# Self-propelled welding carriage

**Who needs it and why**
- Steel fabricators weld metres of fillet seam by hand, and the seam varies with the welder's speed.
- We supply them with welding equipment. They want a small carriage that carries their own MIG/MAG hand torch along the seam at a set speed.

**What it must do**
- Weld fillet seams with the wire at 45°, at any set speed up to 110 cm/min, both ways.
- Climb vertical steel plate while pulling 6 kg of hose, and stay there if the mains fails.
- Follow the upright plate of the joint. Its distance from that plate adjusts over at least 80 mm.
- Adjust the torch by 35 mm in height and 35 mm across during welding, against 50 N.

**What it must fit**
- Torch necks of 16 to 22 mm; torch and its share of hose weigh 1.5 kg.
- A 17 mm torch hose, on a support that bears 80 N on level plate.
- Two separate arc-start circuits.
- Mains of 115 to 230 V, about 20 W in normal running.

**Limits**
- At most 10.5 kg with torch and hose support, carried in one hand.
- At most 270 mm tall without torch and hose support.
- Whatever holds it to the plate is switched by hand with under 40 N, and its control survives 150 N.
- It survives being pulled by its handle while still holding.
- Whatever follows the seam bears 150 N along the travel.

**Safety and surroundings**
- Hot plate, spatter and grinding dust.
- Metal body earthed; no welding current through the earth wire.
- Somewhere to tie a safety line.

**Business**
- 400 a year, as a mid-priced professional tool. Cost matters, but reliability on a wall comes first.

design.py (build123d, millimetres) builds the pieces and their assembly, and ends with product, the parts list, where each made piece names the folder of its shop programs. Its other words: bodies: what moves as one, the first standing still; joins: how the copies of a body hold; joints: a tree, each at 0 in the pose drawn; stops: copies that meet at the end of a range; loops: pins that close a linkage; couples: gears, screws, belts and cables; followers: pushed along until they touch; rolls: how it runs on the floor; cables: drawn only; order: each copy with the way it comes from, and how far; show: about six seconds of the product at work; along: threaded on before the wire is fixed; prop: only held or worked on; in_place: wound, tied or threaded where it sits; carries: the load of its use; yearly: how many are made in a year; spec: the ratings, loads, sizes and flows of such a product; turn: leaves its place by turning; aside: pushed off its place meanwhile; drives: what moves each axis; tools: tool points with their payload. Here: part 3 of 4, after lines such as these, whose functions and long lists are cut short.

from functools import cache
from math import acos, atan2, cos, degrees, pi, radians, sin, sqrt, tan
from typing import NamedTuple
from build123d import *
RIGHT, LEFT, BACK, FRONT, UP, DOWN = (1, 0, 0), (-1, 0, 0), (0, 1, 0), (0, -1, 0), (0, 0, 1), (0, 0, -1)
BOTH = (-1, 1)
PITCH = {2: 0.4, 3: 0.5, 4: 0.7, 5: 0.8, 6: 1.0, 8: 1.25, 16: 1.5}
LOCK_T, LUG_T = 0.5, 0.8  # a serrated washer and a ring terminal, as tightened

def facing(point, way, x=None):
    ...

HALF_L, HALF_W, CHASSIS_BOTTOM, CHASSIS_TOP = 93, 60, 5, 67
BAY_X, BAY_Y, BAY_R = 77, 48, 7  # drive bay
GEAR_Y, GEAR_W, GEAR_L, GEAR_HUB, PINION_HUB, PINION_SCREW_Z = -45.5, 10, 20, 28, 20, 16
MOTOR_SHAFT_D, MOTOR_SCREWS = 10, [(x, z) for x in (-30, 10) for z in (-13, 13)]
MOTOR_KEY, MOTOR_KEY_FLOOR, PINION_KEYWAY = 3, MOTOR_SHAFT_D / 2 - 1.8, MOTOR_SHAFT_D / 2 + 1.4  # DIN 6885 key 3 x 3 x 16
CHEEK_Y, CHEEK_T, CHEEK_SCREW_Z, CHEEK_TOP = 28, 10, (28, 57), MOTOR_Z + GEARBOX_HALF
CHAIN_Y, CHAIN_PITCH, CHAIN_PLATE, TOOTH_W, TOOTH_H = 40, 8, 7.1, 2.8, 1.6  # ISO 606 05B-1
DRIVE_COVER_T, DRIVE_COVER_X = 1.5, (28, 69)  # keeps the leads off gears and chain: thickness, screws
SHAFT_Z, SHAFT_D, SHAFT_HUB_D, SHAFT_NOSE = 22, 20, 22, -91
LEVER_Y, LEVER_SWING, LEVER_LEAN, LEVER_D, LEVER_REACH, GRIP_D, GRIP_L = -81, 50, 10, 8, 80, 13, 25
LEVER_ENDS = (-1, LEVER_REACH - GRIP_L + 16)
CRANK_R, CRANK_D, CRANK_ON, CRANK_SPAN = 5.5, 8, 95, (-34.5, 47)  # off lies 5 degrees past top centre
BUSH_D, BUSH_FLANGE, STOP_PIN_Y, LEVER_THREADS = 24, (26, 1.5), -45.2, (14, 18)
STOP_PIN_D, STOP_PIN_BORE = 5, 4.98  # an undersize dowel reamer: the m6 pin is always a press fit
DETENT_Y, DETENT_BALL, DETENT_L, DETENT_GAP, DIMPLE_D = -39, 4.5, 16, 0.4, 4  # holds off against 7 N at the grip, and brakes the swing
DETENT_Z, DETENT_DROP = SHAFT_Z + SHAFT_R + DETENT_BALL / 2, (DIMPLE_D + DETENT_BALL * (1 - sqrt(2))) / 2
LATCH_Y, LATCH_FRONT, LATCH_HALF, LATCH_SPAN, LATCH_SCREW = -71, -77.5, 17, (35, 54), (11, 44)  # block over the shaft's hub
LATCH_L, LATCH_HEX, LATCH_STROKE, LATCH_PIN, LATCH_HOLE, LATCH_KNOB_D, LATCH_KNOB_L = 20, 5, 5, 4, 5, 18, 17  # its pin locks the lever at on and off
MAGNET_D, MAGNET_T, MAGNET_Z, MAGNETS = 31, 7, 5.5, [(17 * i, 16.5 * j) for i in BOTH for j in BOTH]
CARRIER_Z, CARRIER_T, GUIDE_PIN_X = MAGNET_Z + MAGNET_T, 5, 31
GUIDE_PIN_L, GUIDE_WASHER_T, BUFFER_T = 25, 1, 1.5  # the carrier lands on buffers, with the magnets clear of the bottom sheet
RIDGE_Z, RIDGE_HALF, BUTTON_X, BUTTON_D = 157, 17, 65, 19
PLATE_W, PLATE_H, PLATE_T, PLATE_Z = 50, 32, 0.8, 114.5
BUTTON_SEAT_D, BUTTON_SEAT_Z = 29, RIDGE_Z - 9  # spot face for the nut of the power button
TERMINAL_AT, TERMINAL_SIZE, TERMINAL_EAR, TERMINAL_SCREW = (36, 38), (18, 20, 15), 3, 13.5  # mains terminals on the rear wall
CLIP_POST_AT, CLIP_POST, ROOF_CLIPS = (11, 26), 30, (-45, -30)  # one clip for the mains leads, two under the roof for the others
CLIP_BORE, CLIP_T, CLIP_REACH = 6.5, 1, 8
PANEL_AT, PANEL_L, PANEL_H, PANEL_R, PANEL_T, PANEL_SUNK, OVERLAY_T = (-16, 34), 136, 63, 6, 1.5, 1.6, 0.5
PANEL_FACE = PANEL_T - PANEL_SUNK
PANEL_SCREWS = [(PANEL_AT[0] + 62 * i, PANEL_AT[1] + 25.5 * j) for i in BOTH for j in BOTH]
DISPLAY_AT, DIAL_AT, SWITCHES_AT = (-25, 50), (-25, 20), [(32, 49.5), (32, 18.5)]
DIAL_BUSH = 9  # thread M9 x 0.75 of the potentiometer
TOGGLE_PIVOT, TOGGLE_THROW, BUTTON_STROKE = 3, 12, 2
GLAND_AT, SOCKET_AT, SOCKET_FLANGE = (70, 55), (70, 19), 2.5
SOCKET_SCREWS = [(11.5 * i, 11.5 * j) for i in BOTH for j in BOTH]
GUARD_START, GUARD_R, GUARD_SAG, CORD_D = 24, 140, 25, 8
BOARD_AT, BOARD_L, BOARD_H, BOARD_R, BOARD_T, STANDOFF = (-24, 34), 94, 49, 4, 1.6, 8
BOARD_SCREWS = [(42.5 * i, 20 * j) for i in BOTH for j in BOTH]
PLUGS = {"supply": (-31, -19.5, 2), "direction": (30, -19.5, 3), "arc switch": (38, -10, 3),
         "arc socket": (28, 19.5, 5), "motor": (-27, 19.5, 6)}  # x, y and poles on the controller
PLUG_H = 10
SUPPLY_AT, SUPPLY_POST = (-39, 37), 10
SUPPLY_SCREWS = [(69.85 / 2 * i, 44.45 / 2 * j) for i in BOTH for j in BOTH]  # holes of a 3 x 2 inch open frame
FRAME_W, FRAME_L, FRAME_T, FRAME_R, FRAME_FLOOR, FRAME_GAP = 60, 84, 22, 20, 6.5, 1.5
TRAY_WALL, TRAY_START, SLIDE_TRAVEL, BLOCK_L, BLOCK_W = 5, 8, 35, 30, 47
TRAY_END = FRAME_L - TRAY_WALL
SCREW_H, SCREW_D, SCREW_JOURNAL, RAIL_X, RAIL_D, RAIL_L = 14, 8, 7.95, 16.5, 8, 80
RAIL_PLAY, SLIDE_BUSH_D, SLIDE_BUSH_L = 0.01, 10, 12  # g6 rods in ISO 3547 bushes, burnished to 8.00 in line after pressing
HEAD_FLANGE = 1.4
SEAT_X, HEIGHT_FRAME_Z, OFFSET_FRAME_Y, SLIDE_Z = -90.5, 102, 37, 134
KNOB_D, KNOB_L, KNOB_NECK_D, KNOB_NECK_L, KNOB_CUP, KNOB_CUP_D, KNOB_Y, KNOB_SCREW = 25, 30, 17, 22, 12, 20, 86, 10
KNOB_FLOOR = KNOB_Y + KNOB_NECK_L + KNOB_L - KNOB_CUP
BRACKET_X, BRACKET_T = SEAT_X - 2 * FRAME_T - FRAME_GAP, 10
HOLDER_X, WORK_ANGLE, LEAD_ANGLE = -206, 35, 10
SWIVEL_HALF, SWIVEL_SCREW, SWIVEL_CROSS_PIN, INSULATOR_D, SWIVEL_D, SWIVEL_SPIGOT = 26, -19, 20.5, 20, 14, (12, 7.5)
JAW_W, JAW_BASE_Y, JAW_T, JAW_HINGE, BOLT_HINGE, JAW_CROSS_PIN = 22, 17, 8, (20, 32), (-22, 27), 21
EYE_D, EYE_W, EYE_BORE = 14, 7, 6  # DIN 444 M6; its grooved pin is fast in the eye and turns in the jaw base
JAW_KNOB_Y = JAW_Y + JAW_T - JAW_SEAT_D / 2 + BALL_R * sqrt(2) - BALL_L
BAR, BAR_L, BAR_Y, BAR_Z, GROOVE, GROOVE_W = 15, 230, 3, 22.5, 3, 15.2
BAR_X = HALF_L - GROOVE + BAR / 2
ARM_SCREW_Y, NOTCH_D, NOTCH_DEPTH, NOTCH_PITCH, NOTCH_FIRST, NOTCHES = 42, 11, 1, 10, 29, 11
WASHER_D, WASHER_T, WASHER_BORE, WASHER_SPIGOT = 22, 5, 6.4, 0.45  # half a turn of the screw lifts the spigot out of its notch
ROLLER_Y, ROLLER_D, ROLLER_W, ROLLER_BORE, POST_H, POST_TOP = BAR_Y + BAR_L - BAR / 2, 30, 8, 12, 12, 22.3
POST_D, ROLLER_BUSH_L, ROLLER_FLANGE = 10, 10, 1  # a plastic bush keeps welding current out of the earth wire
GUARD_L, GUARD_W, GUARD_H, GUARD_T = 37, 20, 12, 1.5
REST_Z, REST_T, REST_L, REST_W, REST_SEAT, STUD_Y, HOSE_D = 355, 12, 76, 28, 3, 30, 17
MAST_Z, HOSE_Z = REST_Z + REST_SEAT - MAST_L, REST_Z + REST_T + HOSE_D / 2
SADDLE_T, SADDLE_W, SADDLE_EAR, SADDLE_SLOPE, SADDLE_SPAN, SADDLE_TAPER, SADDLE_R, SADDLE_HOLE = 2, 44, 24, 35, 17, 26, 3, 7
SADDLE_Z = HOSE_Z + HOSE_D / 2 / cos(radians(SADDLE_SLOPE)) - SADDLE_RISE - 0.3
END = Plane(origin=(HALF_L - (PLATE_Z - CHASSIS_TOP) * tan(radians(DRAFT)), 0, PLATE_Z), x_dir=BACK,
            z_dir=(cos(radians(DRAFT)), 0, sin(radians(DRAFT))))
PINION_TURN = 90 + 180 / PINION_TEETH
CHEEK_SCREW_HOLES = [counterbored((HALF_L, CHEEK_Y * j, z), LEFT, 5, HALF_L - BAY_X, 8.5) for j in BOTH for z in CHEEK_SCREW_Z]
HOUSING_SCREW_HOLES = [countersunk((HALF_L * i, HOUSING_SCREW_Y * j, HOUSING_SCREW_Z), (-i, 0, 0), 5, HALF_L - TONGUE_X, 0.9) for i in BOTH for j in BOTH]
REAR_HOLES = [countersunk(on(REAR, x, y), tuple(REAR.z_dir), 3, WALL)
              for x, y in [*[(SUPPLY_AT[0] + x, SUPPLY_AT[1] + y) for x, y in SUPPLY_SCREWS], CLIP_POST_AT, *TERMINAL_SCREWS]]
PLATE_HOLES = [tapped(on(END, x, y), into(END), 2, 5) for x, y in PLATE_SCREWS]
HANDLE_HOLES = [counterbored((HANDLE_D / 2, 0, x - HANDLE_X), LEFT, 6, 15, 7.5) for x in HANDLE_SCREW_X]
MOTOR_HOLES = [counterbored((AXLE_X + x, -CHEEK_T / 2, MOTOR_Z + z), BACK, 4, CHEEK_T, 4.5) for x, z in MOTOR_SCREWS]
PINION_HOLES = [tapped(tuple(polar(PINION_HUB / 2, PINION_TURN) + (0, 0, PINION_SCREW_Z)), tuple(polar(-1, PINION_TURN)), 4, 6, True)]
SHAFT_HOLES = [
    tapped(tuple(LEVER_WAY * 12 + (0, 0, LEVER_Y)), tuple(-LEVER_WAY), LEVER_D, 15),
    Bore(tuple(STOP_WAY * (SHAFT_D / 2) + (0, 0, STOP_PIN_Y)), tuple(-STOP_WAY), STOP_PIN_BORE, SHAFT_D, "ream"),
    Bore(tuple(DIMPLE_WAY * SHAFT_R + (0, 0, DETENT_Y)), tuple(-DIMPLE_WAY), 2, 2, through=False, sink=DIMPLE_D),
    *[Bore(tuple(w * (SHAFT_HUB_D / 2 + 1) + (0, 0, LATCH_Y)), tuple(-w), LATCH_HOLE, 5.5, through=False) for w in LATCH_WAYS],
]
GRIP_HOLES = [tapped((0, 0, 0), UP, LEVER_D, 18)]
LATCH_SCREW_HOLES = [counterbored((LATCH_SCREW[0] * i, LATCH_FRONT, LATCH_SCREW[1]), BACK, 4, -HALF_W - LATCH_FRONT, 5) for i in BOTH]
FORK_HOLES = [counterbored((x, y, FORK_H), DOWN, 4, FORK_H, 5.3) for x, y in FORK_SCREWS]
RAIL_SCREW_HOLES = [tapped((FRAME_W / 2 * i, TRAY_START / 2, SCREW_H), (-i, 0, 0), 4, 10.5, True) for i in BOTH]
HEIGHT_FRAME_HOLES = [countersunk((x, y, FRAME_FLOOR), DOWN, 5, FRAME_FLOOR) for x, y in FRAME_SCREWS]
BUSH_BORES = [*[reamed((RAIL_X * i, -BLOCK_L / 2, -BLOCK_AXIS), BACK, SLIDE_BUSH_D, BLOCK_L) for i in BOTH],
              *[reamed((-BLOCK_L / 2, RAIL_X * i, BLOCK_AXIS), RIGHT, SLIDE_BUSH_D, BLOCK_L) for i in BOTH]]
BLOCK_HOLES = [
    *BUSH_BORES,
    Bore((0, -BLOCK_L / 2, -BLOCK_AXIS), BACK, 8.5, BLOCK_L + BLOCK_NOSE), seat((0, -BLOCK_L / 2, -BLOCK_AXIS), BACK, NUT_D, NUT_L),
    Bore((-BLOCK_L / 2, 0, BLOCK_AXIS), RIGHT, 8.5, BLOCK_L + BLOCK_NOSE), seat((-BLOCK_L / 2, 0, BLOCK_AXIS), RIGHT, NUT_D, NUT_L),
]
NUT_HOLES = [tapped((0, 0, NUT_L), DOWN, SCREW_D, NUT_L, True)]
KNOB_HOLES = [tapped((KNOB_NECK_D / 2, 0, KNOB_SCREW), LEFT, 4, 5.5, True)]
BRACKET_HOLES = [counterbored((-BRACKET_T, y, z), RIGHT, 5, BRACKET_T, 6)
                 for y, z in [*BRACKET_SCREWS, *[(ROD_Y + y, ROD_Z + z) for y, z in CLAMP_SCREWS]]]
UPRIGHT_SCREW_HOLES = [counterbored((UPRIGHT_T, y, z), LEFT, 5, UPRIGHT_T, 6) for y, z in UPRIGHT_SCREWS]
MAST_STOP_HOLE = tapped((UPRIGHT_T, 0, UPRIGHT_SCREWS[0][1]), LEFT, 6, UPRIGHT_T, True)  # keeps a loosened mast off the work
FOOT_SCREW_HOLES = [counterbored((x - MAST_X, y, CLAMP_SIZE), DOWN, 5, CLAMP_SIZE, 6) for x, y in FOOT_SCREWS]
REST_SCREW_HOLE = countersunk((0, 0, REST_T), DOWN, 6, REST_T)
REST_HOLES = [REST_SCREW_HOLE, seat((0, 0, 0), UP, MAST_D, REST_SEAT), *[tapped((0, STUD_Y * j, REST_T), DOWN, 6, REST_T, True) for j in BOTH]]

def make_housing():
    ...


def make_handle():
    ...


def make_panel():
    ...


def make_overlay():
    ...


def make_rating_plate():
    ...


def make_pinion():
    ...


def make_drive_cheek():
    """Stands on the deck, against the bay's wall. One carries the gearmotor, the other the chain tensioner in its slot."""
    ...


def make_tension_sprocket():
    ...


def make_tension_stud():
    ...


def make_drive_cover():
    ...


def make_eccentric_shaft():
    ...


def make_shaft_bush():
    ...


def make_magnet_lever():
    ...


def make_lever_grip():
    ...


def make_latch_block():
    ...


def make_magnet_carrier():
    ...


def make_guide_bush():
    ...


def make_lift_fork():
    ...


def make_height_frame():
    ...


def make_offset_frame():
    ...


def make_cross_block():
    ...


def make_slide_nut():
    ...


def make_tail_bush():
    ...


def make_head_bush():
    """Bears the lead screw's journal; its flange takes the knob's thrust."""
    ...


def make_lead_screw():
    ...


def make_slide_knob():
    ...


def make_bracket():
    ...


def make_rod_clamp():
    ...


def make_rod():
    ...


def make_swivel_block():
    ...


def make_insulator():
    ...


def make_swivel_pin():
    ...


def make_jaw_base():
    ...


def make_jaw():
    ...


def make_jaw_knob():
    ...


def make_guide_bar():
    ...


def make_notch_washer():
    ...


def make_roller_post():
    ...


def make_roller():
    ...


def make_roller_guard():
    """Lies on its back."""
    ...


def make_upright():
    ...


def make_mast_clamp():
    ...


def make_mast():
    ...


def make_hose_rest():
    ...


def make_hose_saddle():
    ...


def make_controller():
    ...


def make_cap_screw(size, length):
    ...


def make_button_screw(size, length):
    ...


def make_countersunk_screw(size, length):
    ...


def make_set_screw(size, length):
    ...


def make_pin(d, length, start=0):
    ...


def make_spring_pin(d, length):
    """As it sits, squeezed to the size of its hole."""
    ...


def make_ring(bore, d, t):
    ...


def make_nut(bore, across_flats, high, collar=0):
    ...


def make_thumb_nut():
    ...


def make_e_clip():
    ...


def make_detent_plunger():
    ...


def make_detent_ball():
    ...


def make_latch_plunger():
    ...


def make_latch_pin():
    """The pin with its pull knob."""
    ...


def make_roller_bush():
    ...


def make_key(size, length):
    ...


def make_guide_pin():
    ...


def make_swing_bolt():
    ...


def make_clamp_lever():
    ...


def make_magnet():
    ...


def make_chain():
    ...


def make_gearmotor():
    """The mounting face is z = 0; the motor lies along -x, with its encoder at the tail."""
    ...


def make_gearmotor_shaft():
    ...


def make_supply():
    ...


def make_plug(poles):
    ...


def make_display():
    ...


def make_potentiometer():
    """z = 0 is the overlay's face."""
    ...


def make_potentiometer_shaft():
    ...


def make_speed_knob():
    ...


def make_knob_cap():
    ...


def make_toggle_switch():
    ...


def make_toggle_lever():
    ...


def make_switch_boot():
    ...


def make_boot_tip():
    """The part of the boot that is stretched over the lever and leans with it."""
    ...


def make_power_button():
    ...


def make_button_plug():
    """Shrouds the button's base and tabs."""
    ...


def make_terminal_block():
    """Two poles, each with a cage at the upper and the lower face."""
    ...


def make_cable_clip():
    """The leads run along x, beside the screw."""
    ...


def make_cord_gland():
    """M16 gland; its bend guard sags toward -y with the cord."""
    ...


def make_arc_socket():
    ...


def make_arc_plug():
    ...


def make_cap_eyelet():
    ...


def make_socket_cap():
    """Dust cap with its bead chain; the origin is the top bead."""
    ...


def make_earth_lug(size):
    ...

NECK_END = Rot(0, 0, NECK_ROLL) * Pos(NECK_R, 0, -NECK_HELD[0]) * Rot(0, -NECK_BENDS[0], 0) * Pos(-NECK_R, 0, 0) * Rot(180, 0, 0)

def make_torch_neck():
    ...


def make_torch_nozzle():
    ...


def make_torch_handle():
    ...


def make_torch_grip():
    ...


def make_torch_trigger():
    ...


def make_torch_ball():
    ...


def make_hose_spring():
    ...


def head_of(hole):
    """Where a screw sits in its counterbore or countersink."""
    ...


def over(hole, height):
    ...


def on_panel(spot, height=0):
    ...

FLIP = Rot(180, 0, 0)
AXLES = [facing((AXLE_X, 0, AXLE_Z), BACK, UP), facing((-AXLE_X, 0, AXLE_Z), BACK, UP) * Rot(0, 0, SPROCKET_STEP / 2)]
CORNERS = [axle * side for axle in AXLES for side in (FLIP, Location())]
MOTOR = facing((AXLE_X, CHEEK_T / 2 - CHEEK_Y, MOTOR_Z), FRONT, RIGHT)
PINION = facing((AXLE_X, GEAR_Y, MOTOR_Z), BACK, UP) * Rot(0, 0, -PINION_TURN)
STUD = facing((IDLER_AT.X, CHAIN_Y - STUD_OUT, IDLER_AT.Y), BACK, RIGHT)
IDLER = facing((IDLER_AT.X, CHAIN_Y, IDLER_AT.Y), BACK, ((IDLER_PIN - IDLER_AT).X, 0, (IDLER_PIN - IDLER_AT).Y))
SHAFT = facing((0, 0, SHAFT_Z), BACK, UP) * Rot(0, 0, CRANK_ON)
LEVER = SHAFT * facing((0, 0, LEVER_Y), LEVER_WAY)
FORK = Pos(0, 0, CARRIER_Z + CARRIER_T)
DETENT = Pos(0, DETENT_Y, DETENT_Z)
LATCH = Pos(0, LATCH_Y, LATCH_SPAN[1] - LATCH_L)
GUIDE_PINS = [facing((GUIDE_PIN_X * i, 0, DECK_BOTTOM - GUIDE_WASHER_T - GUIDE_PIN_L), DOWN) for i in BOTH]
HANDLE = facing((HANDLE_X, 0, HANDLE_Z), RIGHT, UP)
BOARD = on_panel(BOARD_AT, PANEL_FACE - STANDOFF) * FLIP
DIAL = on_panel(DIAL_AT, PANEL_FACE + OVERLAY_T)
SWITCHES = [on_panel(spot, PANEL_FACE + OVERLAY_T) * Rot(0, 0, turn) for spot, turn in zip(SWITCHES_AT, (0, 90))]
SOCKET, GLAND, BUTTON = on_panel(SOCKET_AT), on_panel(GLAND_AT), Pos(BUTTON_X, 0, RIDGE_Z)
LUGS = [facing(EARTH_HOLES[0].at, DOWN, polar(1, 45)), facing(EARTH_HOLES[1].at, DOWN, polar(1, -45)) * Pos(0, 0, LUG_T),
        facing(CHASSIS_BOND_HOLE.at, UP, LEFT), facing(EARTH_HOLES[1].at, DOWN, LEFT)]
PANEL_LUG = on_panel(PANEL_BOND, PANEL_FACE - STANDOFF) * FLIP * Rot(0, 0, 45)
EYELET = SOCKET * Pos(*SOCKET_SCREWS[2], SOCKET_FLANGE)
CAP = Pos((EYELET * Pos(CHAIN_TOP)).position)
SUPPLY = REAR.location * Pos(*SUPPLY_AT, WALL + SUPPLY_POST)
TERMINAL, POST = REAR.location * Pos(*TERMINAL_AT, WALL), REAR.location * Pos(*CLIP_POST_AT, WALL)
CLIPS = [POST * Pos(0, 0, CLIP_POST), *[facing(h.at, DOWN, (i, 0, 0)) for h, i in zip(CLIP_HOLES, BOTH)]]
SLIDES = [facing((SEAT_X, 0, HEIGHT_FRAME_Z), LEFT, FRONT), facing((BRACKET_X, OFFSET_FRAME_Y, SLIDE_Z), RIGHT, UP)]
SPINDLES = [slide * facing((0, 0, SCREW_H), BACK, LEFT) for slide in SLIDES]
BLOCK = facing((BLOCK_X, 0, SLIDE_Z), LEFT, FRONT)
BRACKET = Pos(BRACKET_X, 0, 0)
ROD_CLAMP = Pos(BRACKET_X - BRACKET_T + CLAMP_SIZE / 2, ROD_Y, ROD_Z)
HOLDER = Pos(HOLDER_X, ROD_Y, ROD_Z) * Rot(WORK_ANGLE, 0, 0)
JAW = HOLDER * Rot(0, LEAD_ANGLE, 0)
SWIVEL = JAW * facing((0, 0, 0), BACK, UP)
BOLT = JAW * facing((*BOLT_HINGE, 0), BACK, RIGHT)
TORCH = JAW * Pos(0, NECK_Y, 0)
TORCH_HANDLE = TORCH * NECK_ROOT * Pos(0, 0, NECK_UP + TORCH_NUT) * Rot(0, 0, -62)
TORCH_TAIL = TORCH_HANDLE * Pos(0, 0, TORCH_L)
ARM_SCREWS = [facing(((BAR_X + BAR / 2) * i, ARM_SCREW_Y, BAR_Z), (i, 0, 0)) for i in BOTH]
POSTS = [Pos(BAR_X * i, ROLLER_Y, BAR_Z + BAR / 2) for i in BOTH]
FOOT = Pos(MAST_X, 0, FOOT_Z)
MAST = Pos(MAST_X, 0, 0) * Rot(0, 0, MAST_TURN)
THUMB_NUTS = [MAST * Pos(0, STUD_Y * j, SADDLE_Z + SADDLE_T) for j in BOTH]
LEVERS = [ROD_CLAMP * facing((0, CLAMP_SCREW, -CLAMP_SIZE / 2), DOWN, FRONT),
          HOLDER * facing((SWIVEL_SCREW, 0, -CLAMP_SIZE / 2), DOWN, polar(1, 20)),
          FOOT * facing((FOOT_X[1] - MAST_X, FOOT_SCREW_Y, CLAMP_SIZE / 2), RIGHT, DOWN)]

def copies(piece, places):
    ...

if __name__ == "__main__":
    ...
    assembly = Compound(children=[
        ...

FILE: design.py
        PINION * over(PINION_HOLES[0], 0) * make_set_screw(4, 5),  # Hub set screw-1
        PINION * make_pinion(),  # Pinion-1
        MOTOR * make_gearmotor(),  # Gearmotor-1
        MOTOR * Rot(0, 0, 90 + PINION_TURN) * make_gearmotor_shaft(),  # Gearmotor shaft-1
        PINION * Pos(MOTOR_KEY_FLOOR, 0, GEAR_L / 2) * make_key(MOTOR_KEY, 16),  # Motor key-1
        *copies(make_drive_cheek(), [Pos(0, CHEEK_Y * j, 0) for j in BOTH]),  # Drive cheek
        *copies(make_cap_screw(4, 12), [Pos(0, -CHEEK_Y, 0) * head_of(h) for h in MOTOR_HOLES]),  # Motor screw
        *copies(make_cap_screw(5, 16), [head_of(h) for h in CHEEK_SCREW_HOLES]),  # Cheek screw
        facing((0, CHAIN_Y, 0), FRONT, RIGHT) * make_chain(),  # Chain-1
        STUD * make_tension_stud(),  # Tension stud-1
        IDLER * make_tension_sprocket(),  # Tension sprocket-1
        STUD * Pos(0, 0, -CHEEK_T - 1.6) * make_ring(6.4, 12, 1.6),  # Tension washer-1
        STUD * Pos(0, 0, -CHEEK_T - 1.6) * FLIP * make_nut(6, 10, 5.2, 1.8),  # Tension nut-1
        Pos(0, 0, CHEEK_TOP) * make_drive_cover(),  # Drive cover-1
        *copies(make_button_screw(3, 6), [Pos(x, CHEEK_Y * j, CHEEK_TOP + DRIVE_COVER_T) for x in DRIVE_COVER_X for j in BOTH]),  # Drive cover screw

        SHAFT * make_eccentric_shaft(),  # Eccentric shaft-1
        *copies(make_shaft_bush(), [facing((0, BAY_Y * j, SHAFT_Z), (0, j, 0)) for j in BOTH]),  # Shaft bush
        SHAFT * over(SHAFT_HOLES[1], -27.5) * make_pin(STOP_PIN_D, 35),  # Stop pin-1
        DETENT * make_detent_plunger(),  # Detent plunger-1
        DETENT * make_detent_ball(),  # Detent ball-1
        Location() * make_latch_block(),  # Latch block-1
        *copies(make_cap_screw(4, 20), [head_of(h) for h in LATCH_SCREW_HOLES]),  # Latch screw
        LATCH * make_latch_plunger(),  # Latch plunger-1
        LATCH * make_latch_pin(),  # Latch pin-1
        LEVER * make_magnet_lever(),  # Magnet lever-1
        LEVER * Pos(0, 0, LEVER_REACH - GRIP_L) * make_lever_grip(),  # Lever grip-1
        Pos(0, 0, CARRIER_Z) * make_magnet_carrier(),  # Magnet carrier-1
        *copies(make_guide_bush(), [Pos(GUIDE_PIN_X * i, 0, CARRIER_Z) for i in BOTH]),  # Guide bush
        *copies(make_magnet(), [Pos(x, y, MAGNET_Z) for x, y in MAGNETS if x * y > 0]),  # North magnet
        *copies(make_magnet(), [Pos(x, y, MAGNET_Z) for x, y in MAGNETS if x * y < 0]),  # South magnet
        *copies(make_countersunk_screw(5, 12), [facing((x, y, MAGNET_Z + 0.1), DOWN) for x, y in MAGNETS]),  # Magnet screw
        FORK * make_lift_fork(),  # Lift fork-1
        *copies(make_cap_screw(4, 12), [FORK * head_of(h) for h in FORK_HOLES]),  # Fork screw
        *copies(make_guide_pin(), GUIDE_PINS),  # Guide pin
        *copies(make_ring(5.3, 10, GUIDE_WASHER_T), [p * Pos(0, 0, -GUIDE_PIN_L) * FLIP for p in GUIDE_PINS]),  # Guide washer
        *copies(make_ring(6, 10, BUFFER_T), [p * FLIP for p in GUIDE_PINS]),  # Buffer

        Location() * make_housing(),  # Housing-1
        *copies(make_countersunk_screw(5, 16), [head_of(h) for h in HOUSING_SCREW_HOLES]),  # Housing screw
        HANDLE * make_handle(),  # Handle-1
        *copies(make_cap_screw(6, 20), [HANDLE * head_of(h) for h in HANDLE_HOLES]),  # Handle screw
        END.location * make_rating_plate(),  # Rating plate-1
        *copies(make_button_screw(2, 5), [over(h, PLATE_T) for h in PLATE_HOLES]),  # Plate screw
        on_panel((0, 0), -PANEL_SUNK) * make_panel(),  # Panel-1
        on_panel((0, 0), PANEL_FACE) * make_overlay(),  # Overlay-1
        *copies(make_button_screw(3, 6), [on_panel(spot, PANEL_FACE + OVERLAY_T) for spot in PANEL_SCREWS]),  # Panel screw
        *copies(make_ring(3, 4.2, STANDOFF), [BOARD * Pos(x, y, -STANDOFF) for x, y in BOARD_SCREWS]),  # Standoff
        BOARD * make_controller(),  # Controller-1
        *copies(make_button_screw(3, 6), [BOARD * Pos(x, y, BOARD_T) for x, y in BOARD_SCREWS]),  # Board screw
        BOARD * Pos(*PLUGS["supply"][:2], BOARD_T) * make_plug(2),  # Two-pole plug-1
        *copies(make_plug(3), [BOARD * Pos(x, y, BOARD_T) for x, y, poles in PLUGS.values() if poles == 3]),  # Three-pole plug
        BOARD * Pos(*PLUGS["arc socket"][:2], BOARD_T) * make_plug(5),  # Five-pole plug-1
        BOARD * Pos(*PLUGS["motor"][:2], BOARD_T) * make_plug(6),  # Six-pole plug-1
        on_panel(DISPLAY_AT, PANEL_FACE - STANDOFF) * make_display(),  # Display-1
        DIAL * make_potentiometer(),  # Potentiometer-1
        DIAL * make_potentiometer_shaft(),  # Potentiometer shaft-1
        DIAL * make_nut(DIAL_BUSH, 11, 2),  # Dial nut-1
        DIAL * make_speed_knob(),  # Speed knob-1
        DIAL * make_knob_cap(),  # Knob cap-1
        *copies(make_toggle_switch(), SWITCHES),  # Toggle switch
        *copies(make_toggle_lever(), SWITCHES),  # Toggle lever
        *copies(make_switch_boot(), SWITCHES),  # Switch boot
        *copies(make_boot_tip(), SWITCHES),  # Boot tip
        BUTTON * make_power_button(),  # Power button-1
        BUTTON * make_pin(11.9, 10, -8),  # Button plunger-1
        BUTTON * Pos(0, 0, 1) * make_ring(12, 18, 1),  # Button light-1
        Pos(BUTTON_X, 0, BUTTON_SEAT_Z - 3) * make_nut(BUTTON_D, 22, 3),  # Button nut-1
        BUTTON * make_button_plug(),  # Button plug-1
        GLAND * make_cord_gland(),  # Cord gland-1
        SOCKET * make_arc_socket(),  # Arc socket-1
        SOCKET * make_arc_plug(),  # Arc plug-1
        EYELET * make_cap_eyelet(),  # Cap eyelet-1
        CAP * make_socket_cap(),  # Socket cap-1
        *copies(make_button_screw(3, 8), [SOCKET * Pos(*s, SOCKET_FLANGE + 0.5 * (s == SOCKET_SCREWS[2])) for s in SOCKET_SCREWS]),  # Socket screw
        *copies(make_earth_lug(4), LUGS),  # Earth lug
        *copies(make_ring(4.3, 8, LOCK_T), [lug * Pos(0, 0, LUG_T) for lug in LUGS[:3]]),  # Earth washer
        *copies(make_button_screw(4, 8), [lug * Pos(0, 0, LUG_T + LOCK_T) for lug in LUGS[:3]]),  # Earth screw
        PANEL_LUG * Pos(0, 0, -STANDOFF) * make_ring(3, 4.2, STANDOFF),  # Standoff-5
        PANEL_LUG * make_earth_lug(3),  # Panel earth lug-1
        PANEL_LUG * Pos(0, 0, LUG_T) * make_ring(3.2, 6, LOCK_T),  # Panel earth washer-1
        PANEL_LUG * Pos(0, 0, LUG_T + LOCK_T) * make_button_screw(3, 6),  # Panel earth screw-1
        SUPPLY * make_supply(),  # Power supply-1
        *copies(make_nut(3, 5.5, SUPPLY_POST), [SUPPLY * Pos(x, y, -SUPPLY_POST) for x, y in SUPPLY_SCREWS]),  # Supply post
        *copies(make_button_screw(3, 6), [SUPPLY * Pos(x, y, 1.6) for x, y in SUPPLY_SCREWS]),  # Supply screw
        *copies(make_countersunk_screw(3, 10), [head_of(h) for h in REAR_HOLES[:5]]),  # Rear screw
        TERMINAL * make_terminal_block(),  # Terminal block-1
        *copies(make_countersunk_screw(3, 12), [head_of(h) for h in REAR_HOLES[5:]]),  # Terminal screw
        *copies(make_nut(3, 5.5, 2.4), [TERMINAL * Pos(TERMINAL_SCREW * i, 0, TERMINAL_EAR) for i in BOTH]),  # Terminal nut
        POST * make_nut(3, 5.5, CLIP_POST),  # Clip post-1
        *copies(make_cable_clip(), CLIPS),  # Cable clip
        *copies(make_button_screw(3, 6), [clip * Pos(0, 0, 1.5 * CLIP_T) for clip in CLIPS]),  # Clip screw

        SLIDES[0] * make_height_frame(),  # Height frame-1
        SLIDES[1] * make_offset_frame(),  # Offset frame-1
        *copies(make_countersunk_screw(5, 16), [SLIDES[0] * head_of(h) for h in HEIGHT_FRAME_HOLES]),  # Frame screw
        BLOCK * make_cross_block(),  # Cross block-1
        *copies(make_slide_nut(), [BLOCK * facing(h.at, h.way) for h in BLOCK_HOLES if h.kind == "seat"]),  # Slide nut
        *copies(make_ring(RAIL_D, SLIDE_BUSH_D, SLIDE_BUSH_L), [BLOCK * over(h, -z) for h in BUSH_BORES for z in (SLIDE_BUSH_L, BLOCK_L)]),  # Slide bush
        *copies(make_pin(RAIL_D - RAIL_PLAY, RAIL_L), [s * facing((RAIL_X * i, 1, SCREW_H), BACK) for s in SLIDES for i in BOTH]),  # Guide rod
        *copies(make_set_screw(4, 8), [s * over(h, RAIL_X + RAIL_D / 2 + 8 - FRAME_W / 2) for s in SLIDES for h in RAIL_SCREW_HOLES]),  # Rod set screw
        *copies(make_lead_screw(), SPINDLES),  # Lead screw
        *copies(make_tail_bush(), SPINDLES),  # Tail bush
        *copies(make_e_clip(), [s * Pos(0, 0, -2.3) for s in SPINDLES]),  # E-clip
        *copies(make_head_bush(), [s * Pos(0, 0, FRAME_L) for s in SPINDLES]),  # Head bush
        *copies(make_ring(8.4, 16, 0.5), [s * Pos(0, 0, FRAME_L + HEAD_FLANGE + 0.05) for s in SPINDLES]),  # Wave washer
        *copies(make_slide_knob(), [s * Pos(0, 0, KNOB_Y) for s in SPINDLES]),  # Slide knob
        *copies(make_set_screw(4, 5), [s * Pos(0, 0, KNOB_Y) * over(KNOB_HOLES[0], -0.3) for s in SPINDLES]),  # Knob set screw
        *copies(make_ring(6.4, 12, 1.6), [s * Pos(0, 0, KNOB_FLOOR) for s in SPINDLES]),  # Knob washer
        *copies(make_nut(6, 10, 5.2, 1.8), [s * Pos(0, 0, KNOB_FLOOR + 1.6) for s in SPINDLES]),  # Knob nut

        BRACKET * make_bracket(),  # Bracket-1
        *copies(make_cap_screw(5, 10), [BRACKET * head_of(h) for h in BRACKET_HOLES[:4]]),  # Bracket screw
        *copies(make_cap_screw(5, 16), [BRACKET * head_of(h) for h in BRACKET_HOLES[4:]]),  # Block screw
        ROD_CLAMP * make_rod_clamp(),  # Rod clamp-1
        *copies(make_clamp_lever(), LEVERS),  # Clamp lever
        HOLDER * facing((SWIVEL_HALF, 0, 0), RIGHT, UP) * make_rod(),  # Rod-1
        HOLDER * make_swivel_block(),  # Swivel block-1
        HOLDER * Pos(SWIVEL_CROSS_PIN, 0, -14) * make_spring_pin(4, 28),  # Rod pin-1
        SWIVEL * make_insulator(),  # Insulator-1
        SWIVEL * make_swivel_pin(),  # Swivel pin-1
        JAW * make_jaw_base(),  # Jaw base-1
        JAW * Pos(0, JAW_CROSS_PIN, -10) * make_spring_pin(3, 20),  # Cross pin-1
        JAW * Pos(*JAW_HINGE, -10) * make_spring_pin(4, 20),  # Hinge pin-1
        JAW * Pos(*BOLT_HINGE, -JAW_W / 2) * make_pin(EYE_BORE, JAW_W),  # Swing pin-1
        JAW * make_jaw(),  # Jaw-1
        BOLT * make_swing_bolt(),  # Swing bolt-1
        BOLT * Pos(0, 0, JAW_KNOB_Y - BOLT_HINGE[1]) * make_jaw_knob(),  # Jaw knob-1

        *copies(make_guide_bar(), [Pos(BAR_X * i, BAR_Y, BAR_Z) * Rot(0, 90 - 90 * i, 0) for i in BOTH]),  # Guide bar
        *copies(make_notch_washer(), ARM_SCREWS),  # Notch washer
        *copies(make_button_screw(6, 30), [a * Pos(0, 0, WASHER_T) for a in ARM_SCREWS]),  # Arm screw
        *copies(make_roller_post(), POSTS),  # Roller post
        *copies(make_roller_bush(), [p * Pos(0, 0, POST_H + 0.1) for p in POSTS]),  # Roller bush
        *copies(make_roller(), [p * Pos(0, 0, POST_H + 0.1 + ROLLER_FLANGE) for p in POSTS]),  # Roller
        *copies(make_roller_guard(), [p * Pos(0, 0, POST_TOP + GUARD_T) * FLIP for p in POSTS]),  # Roller guard
        *copies(make_ring(5.3, 10, 1), [p * Pos(0, 0, POST_TOP + GUARD_T) for p in POSTS]),  # Roller washer
        *copies(make_cap_screw(5, 35), [p * Pos(0, 0, POST_TOP + GUARD_T + 1) for p in POSTS]),  # Roller screw

        Pos(HALF_L, 0, 0) * make_upright(),  # Upright-1
        *copies(make_cap_screw(5, 20), [Pos(HALF_L, 0, 0) * head_of(h) for h in UPRIGHT_SCREW_HOLES]),  # Upright screw
        Pos(HALF_L, 0, 0) * over(MAST_STOP_HOLE, 0) * make_cap_screw(6, 12),  # Stop screw-1
        FOOT * make_mast_clamp(),  # Mast clamp-1
        *copies(make_cap_screw(5, 35), [FOOT * head_of(h) for h in FOOT_SCREW_HOLES]),  # Foot screw

        MAST * Pos(0, 0, MAST_Z) * make_mast(),  # Mast-1
        MAST * Pos(0, 0, REST_Z) * make_hose_rest(),  # Hose rest-1
        MAST * Pos(0, 0, REST_Z) * head_of(REST_SCREW_HOLE) * make_countersunk_screw(6, 20),  # Mast screw-1
        *copies(make_pin(6, 55, -55), [MAST * Pos(0, STUD_Y * j, REST_Z + 55) for j in BOTH]),  # Saddle stud
        MAST * Pos(0, 0, SADDLE_Z) * make_hose_saddle(),  # Hose saddle-1
        *copies(make_thumb_nut(), THUMB_NUTS),  # Thumb nut

        MAST * facing((-SADDLE_W / 2, 0, HOSE_Z), RIGHT) * make_ring(4, HOSE_D, SADDLE_W),  # Torch hose-1
        TORCH * make_torch_neck(),  # Torch neck-1
        TORCH * NECK_END * make_pin(24, 14),  # Torch collar-1
        TORCH * NECK_END * make_torch_nozzle(),  # Torch nozzle-1
        TORCH_HANDLE * make_torch_handle(),  # Torch handle-1
        TORCH_HANDLE * make_torch_grip(),  # Torch grip-1
        TORCH_HANDLE * make_torch_trigger(),  # Torch trigger-1
        TORCH_TAIL * make_torch_ball(),  # Torch ring-1
        TORCH_TAIL * make_hose_spring(),  # Torch cuff-1
    ])


def each(name, *numbers):
    return [f"{name}-{n}" for n in numbers]


def four(name):
    return each(name, 1, 2, 3, 4)


def spot(place, *point):
    return list((place * Pos(*point)).position) if point else list(place.position)


def way(place, direction=UP):
    return list((place * Pos(direction)).position - place.position)


def thread(male, d, start, end, pitch=None):
    start, end = ((0, 0, p) if isinstance(p, (int, float)) else p for p in (start, end))
    return {"male": male, "d": d, "pitch": pitch or PITCH[d], "from": list(start), "to": list(end)}


def tapped_threads(holes):
    return [thread(False, h.d, h.at, tuple(Vector(h.at) + Vector(h.way) * h.depth)) for h in holes if h.kind == "tap"]


def made(name, material, finish, **more):
    return {name: {"folder": name.lower().replace(" ", "_"), "material": material, "finish": finish, **more}}


def bought(name, what, finish="blackened steel", **more):
    return {name: {"bought": what, "finish": finish, **more}}


def put(names, direction=None, travel=40):
    step = {"put": [names] if isinstance(names, str) else names}
    return step | {"from": list(direction), "travel": travel} if direction else step


def group(name, *steps):
    return {"group": name, "steps": list(steps)}


def joint(name, kind, parent, place, **more):
    return {"name": name, "type": kind, "on": parent, "moves": more.pop("moves", name), "at": spot(place), "axis": way(place), **more}


def via(place, point, direction, body="frame"):
    return [body, spot(place, *point), way(place, direction)]


def free(point, direction, body="frame"):
    return [body, list(point), list(Vector(direction).normalized())]


def at_plug(name, shift=0, direction=UP):
    return via(BOARD, (PLUGS[name][0] + shift, PLUGS[name][1], BOARD_T + PLUG_H), direction)


def at_lug(lug, direction):
    return via(lug, (13, 0, 2.4), direction)


def at_terminal(pole, face, direction):
    return via(TERMINAL, (4 * pole, TERMINAL_SIZE[1] / 2 * face, 8), direction)


def in_clip(k, shift, direction):
    return via(CLIPS[k], (0, CLIP_REACH + shift, CLIP_BORE / 2 + CLIP_T), direction)


def cable(d, colour, *through):
    return {"d": d, "finish": colour, "through": list(through)}


def wheel_steps(n):
    out, radial = way(CORNERS[n - 1]), way(CORNERS[n - 1], RIGHT)
    return [put([f"Bearing inner ring-{n}", f"Bearing outer ring-{n}"], out), put(f"Snap ring-{n}", out), put(f"Seal sleeve-{n}", out),
            put(f"Shaft seal-{n}", out), put(f"Wheel key-{n}", radial, 60),
            group(f"wheel {n}", put(f"Wheel hub-{n}"), {"put": [f"Tyre-{n}"], "in_place": "poured"}),
            put(f"@wheel {n}", out), put(f"Wheel lock washer-{n}", out), put(f"Wheel screw-{n}", out)]


def slide_steps(n):
    knob, tail, across = way(SPINDLES[n - 1]), way(SPINDLES[n - 1], DOWN), way(SPINDLES[n - 1], RIGHT)
    return [put(each("Guide rod", 2 * n - 1, 2 * n), knob, 100),
            put(f"Rod set screw-{2 * n - 1}", way(SLIDES[n - 1], LEFT)), put(f"Rod set screw-{2 * n}", way(SLIDES[n - 1], RIGHT)),
            put(f"Tail bush-{n}", tail, 20), put(f"Head bush-{n}", knob, 20), put(f"Lead screw-{n}", knob, 100),
            put(f"E-clip-{n}", way(SPINDLES[n - 1], LEFT)), put(f"Wave washer-{n}", knob, 60), put(f"Slide knob-{n}", knob, 60),
            put(f"Knob washer-{n}", knob), put(f"Knob nut-{n}", knob), put(f"Knob set screw-{n}", across)]


def arm_steps(n):
    out = way(ARM_SCREWS[n - 1])
    roller = group(f"roller {n}", put(f"Roller-{n}"), put(f"Roller bush-{n}", DOWN))
    stack = [put(f"Roller post-{n}", UP), put(f"@roller {n}", UP), *[put(f"Roller {name}-{n}", UP) for name in ("guard", "washer", "screw")]]
    return [roller, group(f"guide arm {n}", put(f"Guide bar-{n}"), *stack), put(f"@guide arm {n}", out),
            put(f"Notch washer-{n}", out), put(f"Arm screw-{n}", out)]


ALU, STAINLESS, STEEL, BRASS, BRONZE, ACETAL = ("aluminium 6061-T6", "stainless steel 303", "free-cutting steel 11SMnPb30", "brass C360",
                                                "phosphor bronze", "acetal (POM)")
BLACK, BLUE, BRIGHT, PLASTIC = "#26262a anodised", "#1450c8 paint", "stainless steel", "black plastic"
GEARMOTOR = "DC gear motor 24 V 15 W, 3000 rpm, with self-locking worm and spur stages 350:1, 4 N m, and Hall encoder"
POTENTIOMETER = "potentiometer RK09L, 10 k, upright, with bush M9 x 0.75 and 6 mm D shaft"
BUTTON_UNIT = "latching two-pole power switch 19 mm, 250 V 3 A, with 230 V ring light across its switched poles"
PLUNGER = "spring plunger M8 x 16 with 4.5 mm ball, stainless, 38 to 61 N over 1.5 mm"
LATCH_UNIT = "indexing plunger M8 x 1 with pull knob and hardened 4 mm pin, 5 mm stroke, pull under 20 N"
TOGGLE, BOOT = "toggle switch on-off-on 30 V 3 A, with detents", "silicone toggle boot with moulded-in nut M6 x 0.75"
TORCH_PIECES = {"Torch neck": ("#26262a plastic", "copper", 170), "Torch collar": ("#b8322c plastic", "PA6-GF30", 10),
                "Torch nozzle": ("chrome", "copper", 80), "Torch handle": ("#1f74d8 plastic", "PA6-GF30", 170),
                "Torch grip": ("#38363e plastic", "PA6-GF30", 60), "Torch trigger": ("#b8322c plastic", "PA6-GF30", 8),
                "Torch ring": ("#d8403c plastic", "PA6-GF30", 5), "Torch cuff": ("#303034 plastic", "PA6", 30)}
TORCH_COPIES = [f"{name}-1" for name in TORCH_PIECES]
BOARD_PLUGS = ["Two-pole plug-1", *each("Three-pole plug", 1, 2), "Five-pole plug-1", "Six-pole plug-1"]
MAGNET_COPIES, SLIDE_BUSHES = [*each("North magnet", 1, 2), *each("South magnet", 1, 2)], each("Slide bush", *range(1, 9))
EARTH_WIRE, POLES = "#8fb820 plastic", ((-1, "red plastic"), (1, "black plastic"))
CORES = ((-1, "brown plastic"), (1, "blue plastic"))
STANDOFFS = each("Standoff", 1, 2, 3, 4, 5)
WHEEL_PIECES = ("Bearing inner ring", "Seal sleeve", "Wheel key", "Wheel hub", "Tyre", "Wheel lock washer", "Wheel screw")
SPINDLE_PIECES = ("Lead screw", "E-clip", "Wave washer", "Slide knob", "Knob set screw", "Knob washer", "Knob nut")
ARMS = ((1, "trailing"), (2, "leading"))
HEIGHT_LOW = HEIGHT_FRAME_Z + TRAY_START + BLOCK_L / 2 - SLIDE_Z
OFFSET_IN = TRAY_START + BLOCK_L / 2 - OFFSET_FRAME_Y
ARM_OUT = ARM_SCREW_Y - BAR_Y - NOTCH_FIRST
ROD_IN = BRACKET_X - BRACKET_T - HOLDER_X - SWIVEL_HALF
MAST_DROP = MAST_STOP_HOLE.at[2] + 5 - MAST_Z
FEED = PITCH[SCREW_D] / 360
RAISED, TILTED = {"height knob": -(HEIGHT_LOW + SLIDE_TRAVEL) / FEED}, {"rod lever": 90, "rod.turn": 10}
MAGNET_LIFT = CRANK_R * (1 - cos(radians(CRANK_ON)))
GUARD_TIP = GLAND * Pos(0, -GUARD_R, GUARD_START) * Rot(GUARD_SAG, 0, 0) * Pos(0, GUARD_R, 0)

product = {
    "name": "Magnetic welding carriage with cross slide and hose mast",
    "yearly": 400,
    "pieces": {
        **made("Chassis", ALU, BLACK),
        **made("Bottom sheet", "stainless steel 304", BRIGHT),
        **made("Wheel cover", "steel DC01", "black paint"),
        **made("Housing", "aluminium A356", BLUE),
        **made("Handle", ALU, BLACK),
        **made("Panel", "aluminium 5052-H32", BLACK),
        **made("Overlay", "PET", "#3a3a3e plastic"),
        **made("Rating plate", "aluminium 5052-H32", BLACK),
        **made("Controller", "FR4", "green plastic"),
        **made("Axle", STAINLESS, BRIGHT),
        **made("Wheel hub", ALU, "aluminium"),  # its rim is knurled under the tyre
        **made("Tyre", "silicone", "black rubber"),
        **made("Seal sleeve", STAINLESS, BRIGHT),
        **made("Axle gear", BRONZE, "bronze"),
        **made("Pinion", STAINLESS, BRIGHT),
        **made("Drive cheek", ALU, "aluminium"),
        **made("Sprocket", STAINLESS, BRIGHT),
        **made("Tension sprocket", BRONZE, "bronze"),
        **made("Tension stud", STAINLESS, BRIGHT),
        **made("Drive cover", "PC V0", PLASTIC),
        **made("Eccentric shaft", "steel C45", "blackened steel", threads=tapped_threads(SHAFT_HOLES)),
        **made("Shaft bush", BRONZE, "bronze"),
        **made("Magnet lever", "alloy steel 42CrMo4", "blackened steel",  # bar bought quenched and tempered
               threads=[thread(True, LEVER_D, end, end - length * i) for end, length, i in zip(LEVER_ENDS, LEVER_THREADS, BOTH)]),
        **made("Lever grip", ACETAL, PLASTIC, threads=tapped_threads(GRIP_HOLES)),
        **made("Latch block", ALU, BLACK, threads=[thread(False, 8, (0, LATCH_Y, LATCH_SPAN[1]), (0, LATCH_Y, LATCH_SPAN[0]), 1)]),
        **made("Magnet carrier", "mild steel S235", "zinc steel"),
        **made("Guide bush", BRONZE, "bronze"),
        **made("Lift fork", BRASS, "brass"),
        **made("Height frame", ALU, BLACK),
        **made("Offset frame", ALU, BLACK),
        **made("Cross block", ALU, BLACK),
        **made("Slide nut", BRASS, "brass", threads=tapped_threads(NUT_HOLES)),
        **made("Lead screw", STAINLESS, BRIGHT,
               threads=[thread(True, SCREW_D, TRAY_START + 0.2, TRAY_END - 4), thread(True, 6, KNOB_FLOOR + 9, KNOB_FLOOR - 1)]),
        **made("Tail bush", BRASS, "brass"),
        **made("Head bush", BRASS, "brass"),
        **made("Slide knob", ALU, BLACK),
        **made("Bracket", ALU, BLACK),
        **made("Rod clamp", ALU, BLACK),
        **made("Rod", ALU, BLACK),
        **made("Swivel block", ALU, BLACK),
        **made("Insulator", "phenolic laminate", "white plastic"),
        **made("Swivel pin", STEEL, "blackened steel"),  # knurled where the insulator is pressed on
        **made("Jaw base", "aluminium 7075-T6", BLACK),
        **made("Jaw", ALU, BLACK),
        **made("Jaw knob", ALU, BLACK),
        **made("Guide bar", ALU, BLACK),
        **made("Notch washer", STEEL, "blackened steel"),
        **made("Roller post", STEEL, "blackened steel"),
        **made("Roller", BRASS, "brass"),
        **made("Roller guard", "brass C260", "brass"),
        **made("Upright", ALU, BLACK),
        **made("Mast clamp", ALU, BLACK),
        **made("Mast", ALU, BLACK),
        **made("Hose rest", ALU, BLACK, threads=tapped_threads(REST_HOLES)),
        **made("Hose saddle", "steel DC01", "zinc steel"),

        **bought("Gearmotor", GEARMOTOR, "zinc steel", grams=400, threads=[thread(False, 4, (x, y, 0), (x, y, -9)) for x, y in MOTOR_SCREWS]),
        **bought("Gearmotor shaft", GEARMOTOR, BRIGHT, grams=24),
        **bought("Chain", "roller chain 05B-1, 8 mm pitch, 320 mm long with its connecting link, non-magnetic stainless", BRIGHT,
                 material="stainless steel 304", grams=58),
        **bought("Bearing inner ring", "BEARING 6901", BRIGHT),
        **bought("Bearing outer ring", "BEARING 6901", BRIGHT),
        **bought("Snap ring", "circlip for bores, snap ring SB 24 x 1.2", material="spring steel", flexible=True),
        **bought("Shaft seal", "radial lip seal 18 x 26 x 4", "black rubber", material="rubber NBR", grams=2),
        **bought("Motor key", "parallel key DIN 6885 A 3 x 3 x 16", BRIGHT, material="steel C45"),
        **bought("Wheel key", "parallel key DIN 6885 A 4 x 4 x 8", BRIGHT, material="steel C45"),
        **bought("Sprocket pin", "slotted spring pin ISO 8752 4 x 24", material="spring steel"),
        **bought("Gear pin", "slotted spring pin ISO 8752 4 x 26", material="spring steel"),
        **bought("North magnet", "countersunk neodymium magnet 31 x 7, N45SH, north pole on the countersunk face", "chrome", grams=38),
        **bought("South magnet", "countersunk neodymium magnet 31 x 7, N45SH, south pole on the countersunk face", "chrome", grams=38),
        **bought("Detent plunger", PLUNGER, BRIGHT, material=STAINLESS,
                 threads=[thread(True, 8, DETENT_GAP - DETENT_BALL / 2 + DETENT_L, DETENT_GAP - DETENT_BALL / 2)]),
        **bought("Detent ball", PLUNGER, "chrome", material="bearing steel 100Cr6"),
        **bought("Latch plunger", LATCH_UNIT, BRIGHT, material=STAINLESS, threads=[thread(True, 8, LATCH_L, 0, 1)]),
        **bought("Latch pin", LATCH_UNIT, material="hardened shaft steel", grams=20),
        **bought("Buffer", "polyurethane washer 6 x 10 x 1.5, 90 Shore A", "black rubber", material="TPU"),
        **bought("Guide pin", "shoulder screw ISO 7379 6 x 25, M5", BRIGHT, material="stainless steel 304",
                 threads=[thread(True, 5, -GUIDE_PIN_L, -GUIDE_PIN_L - 9.5)]),
        **bought("Safety eye", "eye bolt DIN 580, M6", "zinc steel", material="steel C45", threads=[thread(True, 6, 0, -10.5)]),
        **bought("Cover spacer", "spacer sleeve 4.3 x 8 x 22", "aluminium", material=ALU),
        **bought("Guide rod", "hardened and ground shaft 8 g6 x 80", "chrome", material="hardened shaft steel"),
        **bought("Slide bush", "wrapped plain bearing bush ISO 3547, 8 x 10 x 12, PTFE-lined, runs dry", "bronze", material=BRONZE),
        **bought("Roller bush", "flanged plain bearing bush 10 x 12 x 10, insulating polymer, 130 C", PLASTIC, material="PA6-GF30"),
        **bought("Clamp lever", "adjustable clamping lever with steel stud M6 x 28", "black paint", grams=38, threads=[thread(True, 6, 0, -28)]),
        **bought("Swing bolt", "swing eye bolt DIN 444 LB, M6 x 50", material="steel C45", threads=[thread(True, 6, 50, 18)]),
        **bought("Power supply", "open-frame power supply 100-240 V to 24 V 25 W, with fuse and filter", "green plastic", grams=80),
        **bought("Supply post", "hexagon standoff M3 x 10, tapped through", "brass", material=BRASS, threads=[thread(False, 3, 0, SUPPLY_POST)]),
        **bought("Clip post", "hexagon standoff M3 x 30, tapped through", "brass", material=BRASS, threads=[thread(False, 3, 0, CLIP_POST)]),
        **bought("Cable clip", "cable clip for 6.5 mm bundles, with screw hole", "white plastic", material="PA6"),
        **bought("Terminal block", "push-button mains terminal block, 2 poles, 450 V 16 A, finger-safe", "white plastic", material="PA6 V0"),
        **bought("Button plug", "shrouded four-way plug for a 19 mm power switch, 250 V 3 A", PLASTIC, material="PA6 V0"),
        **bought("Two-pole plug", "JST XH header and plug, 2 poles, 3 A", "white plastic", material="PA6"),
        **bought("Three-pole plug", "JST XH header and plug, 3 poles, 3 A", "white plastic", material="PA6"),
        **bought("Five-pole plug", "JST XH header and plug, 5 poles, 3 A", "white plastic", material="PA6"),
        **bought("Six-pole plug", "JST XH header and plug, 6 poles, 3 A", "white plastic", material="PA6"),
        **bought("Display", "three-digit seven-segment LED display, red, 10 mm", "#c01820 plastic", grams=4),
        **bought("Potentiometer", POTENTIOMETER, "zinc steel", grams=3, threads=[thread(True, DIAL_BUSH, 4, -2, 0.75)]),
        **bought("Dial nut", "panel nut M9 x 0.75", "zinc steel", material=BRASS, threads=[thread(False, DIAL_BUSH, 0, 2, 0.75)]),
        **bought("Potentiometer shaft", POTENTIOMETER, "zinc steel", grams=2),
        **bought("Speed knob", "push-on pointer knob 20 mm with cap", PLASTIC, material="ABS"),
        **bought("Knob cap", "push-on pointer knob 20 mm with cap", "#19a8e0 plastic", material="ABS"),
        **bought("Toggle switch", TOGGLE, "zinc steel", grams=5, threads=[thread(True, 6, 5, -2, 0.75)]),
        **bought("Toggle lever", TOGGLE, "chrome", material=BRASS),
        **bought("Switch boot", BOOT, "black rubber", material="silicone", grams=3, threads=[thread(False, 6, 0, 5.5, 0.75)]),
        **bought("Boot tip", BOOT, "black rubber", material="silicone"),
        **bought("Power button", BUTTON_UNIT, BRIGHT, grams=24, threads=[thread(True, BUTTON_D, 0, -18, 1)]),
        **bought("Button plunger", BUTTON_UNIT, BRIGHT, grams=4),
        **bought("Button light", BUTTON_UNIT, "#58c8ff plastic", grams=1),
        **bought("Button nut", "panel nut M19 x 1", "zinc steel", material=BRASS, threads=[thread(False, BUTTON_D, 0, 3, 1)]),
        **bought("Cord gland", "cable gland M16 x 1.5 with strain relief and spiral bend guard", PLASTIC, material="PA6", threads=[thread(True, 16, 0, -8)]),
        **bought("Arc socket", "four-pole flange socket, shell 14, 48 V 5 A", "black paint", grams=18, threads=[thread(True, 22, 16, 4, 1.27)]),
        **bought("Arc plug", "four-pole cable plug with clamp, shell 14, 48 V 5 A", "black paint", grams=40, threads=[thread(False, 22, 6, 16, 1.27)]),
        **bought("Socket cap", "dust cap on bead chain, shell 14", "black paint", grams=9),
        **bought("Cap eyelet", "dust cap on bead chain, shell 14", "black paint", material="brass C260"),
        **bought("Earth lug", "ring terminal M4 for the earth wire", "brass", material="brass C260"),
        **bought("Earth washer", "serrated lock washer DIN 6798 A 4.3", "zinc steel", material="spring steel"),
        **bought("Earth screw", "ISO7380 M4x8", "zinc steel"),
        **bought("Panel earth lug", "ring terminal M3 for the earth wire", "brass", material="brass C260"),
        **bought("Panel earth washer", "serrated lock washer DIN 6798 A 3.2", "zinc steel", material="spring steel"),
        **bought("Panel earth screw", "ISO7380 M3x6", "zinc steel"),
        **bought("Sheet screw", "ISO7380 M3x6", BRIGHT),
        **bought("Cover screw", "ISO7380 M4x30"),
        **bought("Grease screw", "ISO10642 M3x10", "zinc steel"),
        **bought("Wheel lock washer", "serrated lock washer DIN 6798 A 4.3", material="spring steel"),
        **bought("Wheel screw", "ISO7380 M4x12"),
        **bought("Hub set screw", "ISO4026 M4x5"),
        **bought("Motor screw", "ISO4762 M4x12"),
        **bought("Cheek screw", "ISO4762 M5x16"),
        **bought("Tension washer", "ISO7089 M6", "zinc steel"),
        **bought("Tension nut", "ISO7040 M6", "zinc steel"),
        **bought("Drive cover screw", "ISO7380 M3x6", "zinc steel"),
        **bought("Stop pin", "ISO2338 5x35", BRIGHT),
        **bought("Latch screw", "ISO4762 M4x20"),
        **bought("Guide washer", "ISO7089 M5", BRIGHT),
        **bought("Magnet screw", "ISO10642 M5x12", BRIGHT),
        **bought("Fork screw", "ISO4762 M4x12"),
        **bought("Housing screw", "ISO10642 M5x16"),
        **bought("Handle screw", "ISO4762 M6x20"),
        **bought("Plate screw", "ISO7045 M2x5", "zinc steel"),
        **bought("Panel screw", "ISO7380 M3x6", "zinc steel"),
        **bought("Standoff", "STANDOFF M3x8", "zinc steel"),
        **bought("Board screw", "ISO7380 M3x6", "zinc steel"),
        **bought("Socket screw", "ISO7380 M3x8"),
        **bought("Supply screw", "ISO7380 M3x6", "zinc steel"),
        **bought("Rear screw", "ISO10642 M3x10"),
        **bought("Terminal screw", "ISO10642 M3x12"),
        **bought("Terminal nut", "ISO4032 M3", "zinc steel"),
        **bought("Clip screw", "ISO7380 M3x6", "zinc steel"),
        **bought("Frame screw", "ISO10642 M5x16"),
        **bought("Rod set screw", "ISO4026 M4x8"),
        **bought("E-clip", "DIN6799 5"),
        **bought("Wave washer", "DIN137 M8"),
        **bought("Knob set screw", "ISO4026 M4x5"),
        **bought("Knob washer", "ISO7089 M6"),
        **bought("Knob nut", "ISO7040 M6", "zinc steel"),
        **bought("Bracket screw", "ISO4762 M5x10"),
        **bought("Block screw", "ISO4762 M5x16"),
        **bought("Rod pin", "slotted spring pin ISO 8752 4 x 28", material="spring steel"),
        **bought("Cross pin", "slotted spring pin ISO 8752 3 x 20", material="spring steel"),
        **bought("Hinge pin", "slotted spring pin ISO 8752 4 x 20", material="spring steel"),
        **bought("Swing pin", "centre-grooved pin ISO 8742 6 x 22", material=STEEL),
        **bought("Arm screw", "ISO7380 M6x30", "zinc steel"),
        **bought("Roller washer", "ISO7089 M5"),
        **bought("Roller screw", "ISO4762 M5x35"),
        **bought("Upright screw", "ISO4762 M5x20"),
        **bought("Stop screw", "ISO4762 M6x12"),
        **bought("Foot screw", "ISO4762 M5x35"),
        **bought("Mast screw", "ISO10642 M6x20"),
        **bought("Saddle stud", "ROD M6x55"),
        **bought("Thumb nut", "DIN466 M6"),
        **bought("Torch hose", "hose package of the torch, 17 mm: the length in the clamp", "#3c3c40 rubber", material="rubber", grams=25, prop=True),
        **{name: {"bought": "MIG/MAG hand torch", "finish": finish, "material": material, "grams": grams, "prop": True}
           for name, (finish, material, grams) in TORCH_PIECES.items()},
    },
    "bodies": {
        "frame": ["Chassis-1"],
        "leading axle": ["Axle-1", "Axle gear-1", "Gear pin-1", "Sprocket-1", "Sprocket pin-1", *[c for name in WHEEL_PIECES for c in each(name, 1, 2)]],
        "trailing axle": ["Axle-2", "Sprocket-2", "Sprocket pin-2", *[c for name in WHEEL_PIECES for c in each(name, 3, 4)]],
        "motor shaft": ["Gearmotor shaft-1", "Motor key-1", "Pinion-1", "Hub set screw-1"],
        "tension sprocket": ["Tension sprocket-1"],
        "detent": ["Detent ball-1"],
        "latch": ["Latch pin-1"],
        "magnet lever": ["Eccentric shaft-1", "Stop pin-1", "Magnet lever-1", "Lever grip-1"],
        "magnet": ["Magnet carrier-1", *each("Guide bush", 1, 2), "Lift fork-1", *MAGNET_COPIES, *four("Magnet screw"), *each("Fork screw", 1, 2)],
        "speed knob": ["Potentiometer shaft-1", "Speed knob-1", "Knob cap-1"],
        "direction switch": ["Toggle lever-1", "Boot tip-1"],
        "arc switch": ["Toggle lever-2", "Boot tip-2"],
        "power button": ["Button plunger-1"],
        "dust cap": ["Socket cap-1"],
        "height knob": [f"{name}-1" for name in SPINDLE_PIECES],
        "height": ["Cross block-1", *each("Slide nut", 1, 2), *SLIDE_BUSHES],
        "offset knob": [f"{name}-2" for name in SPINDLE_PIECES],
        "offset": ["Offset frame-1", "Tail bush-2", "Head bush-2", *each("Guide rod", 3, 4), *each("Rod set screw", 3, 4), "Bracket-1",
                   *four("Bracket screw"), "Rod clamp-1", *each("Block screw", 1, 2, 3)],
        "rod lever": ["Clamp lever-1"],
        "rod": ["Rod-1", "Swivel block-1", "Rod pin-1"],
        "swivel lever": ["Clamp lever-2"],
        "swivel": ["Jaw base-1", "Swivel pin-1", "Insulator-1", "Cross pin-1", "Hinge pin-1", *TORCH_COPIES],
        "jaw": ["Jaw-1"],
        "swing bolt": ["Swing bolt-1", "Swing pin-1"],
        "jaw knob": ["Jaw knob-1"],
        **{f"{side} arm": [f"{name}-{n}" for name in ("Guide bar", "Roller post", "Roller guard", "Roller washer", "Roller screw")] for n, side in ARMS},
        **{f"{side} arm screw": [f"Arm screw-{n}", f"Notch washer-{n}"] for n, side in ARMS},
        **{f"{side} roller": [f"Roller-{n}", f"Roller bush-{n}"] for n, side in ARMS},
        "mast lever": ["Clamp lever-3"],
        "mast": ["Mast-1", "Hose rest-1", "Mast screw-1", *each("Saddle stud", 1, 2), "Torch hose-1"],
        "hose saddle": ["Hose saddle-1"],
        **{f"thumb nut {n}": [f"Thumb nut-{n}"] for n in (1, 2)},
    },
    "joins": [
        *[[c, "Chassis-1", "press"] for c in (*four("Shaft seal"), *each("Shaft bush", 1, 2))],
        *[[f"Bearing inner ring-{n}", f"Axle-{(n + 1) // 2}", "press"] for n in (1, 2, 3, 4)],
        *[[f"Tyre-{n}", f"Wheel hub-{n}", "overmould"] for n in (1, 2, 3, 4)],
        ["Stop pin-1", "Eccentric shaft-1", "press"],
        ["Gear pin-1", "Axle gear-1", "press"],
        *[[f"Sprocket pin-{n}", f"Sprocket-{n}", "press"] for n in (1, 2)],
        *[[f"Roller bush-{n}", f"Roller-{n}", "press"] for n in (1, 2)],
        ["Button plug-1", "Power button-1", "press"],
        *[[c, "Magnet carrier-1", "press"] for c in each("Guide bush", 1, 2)],
        ["Overlay-1", "Panel-1", "glue"],
        *[[c, "Panel-1", "press"] for c in STANDOFFS],  # clinched: their heads are pressed flush into the sheet
        *[[c, "Controller-1", "solder"] for c in (*BOARD_PLUGS, "Display-1", "Potentiometer-1")],
        ["Speed knob-1", "Potentiometer shaft-1", "press"],
        *[[f"Boot tip-{n}", f"Toggle lever-{n}", "press"] for n in (1, 2)],
        *[[c, "Cross block-1", "press"] for c in (*each("Slide nut", 1, 2), *SLIDE_BUSHES)],
        *[[f"{end} bush-{n}", f"{axis} frame-1", "press"] for end in ("Tail", "Head") for n, axis in ((1, "Height"), (2, "Offset"))],
        ["Rod pin-1", "Swivel block-1", "press"],
        ["Swivel pin-1", "Insulator-1", "press"],
        *[[c, "Jaw base-1", "press"] for c in ("Cross pin-1", "Hinge pin-1")],
        ["Swing pin-1", "Swing bolt-1", "press"],
    ],
    "joints": [
        joint("travel", "hinge", "frame", AXLES[0], moves="leading axle"),
        joint("trailing axle", "hinge", "frame", AXLES[1]),
        joint("motor shaft", "hinge", "frame", PINION),
        joint("tension sprocket", "hinge", "frame", IDLER),
        joint("latch", "slide", "frame", LATCH, range=[0, LATCH_STROKE]),
        joint("magnet lever", "hinge", "frame", SHAFT, range=[-2 * LEVER_SWING, 0], after={"latch": LATCH_STROKE},
              holds_by=["Detent ball-1", "Eccentric shaft-1"]),
        joint("detent", "slide", "frame", DETENT, range=[-DETENT_DROP, 0]),
        joint("magnet", "slide", "frame", FORK, range=[0, MAGNET_LIFT], after={"latch": LATCH_STROKE}),
        joint("speed knob", "hinge", "frame", DIAL, range=[-150, 150]),
        *[joint(name, "hinge", "frame", switch * facing((0, 0, TOGGLE_PIVOT), BACK), range=[-TOGGLE_THROW, TOGGLE_THROW])
          for name, switch in zip(("direction switch", "arc switch"), SWITCHES)],
        joint("power button", "slide", "frame", BUTTON, range=[-BUTTON_STROKE, 0]),
        joint("dust cap", "hinge", "frame", CAP * facing((0, 0, 0), LEFT), range=[0, 50], slack=True),  # it dangles every way
        joint("height knob", "hinge", "frame", SPINDLES[0], range=[-(HEIGHT_LOW + SLIDE_TRAVEL) / FEED, -HEIGHT_LOW / FEED], after=TILTED),
        joint("height", "slide", "frame", SPINDLES[0], range=[HEIGHT_LOW, HEIGHT_LOW + SLIDE_TRAVEL], after=TILTED),
        joint("offset", "slide", "height", SPINDLES[1] * FLIP, range=[OFFSET_IN, OFFSET_IN + SLIDE_TRAVEL]),
        joint("offset knob", "hinge", "offset", SPINDLES[1] * FLIP, range=[OFFSET_IN / FEED, (OFFSET_IN + SLIDE_TRAVEL) / FEED]),
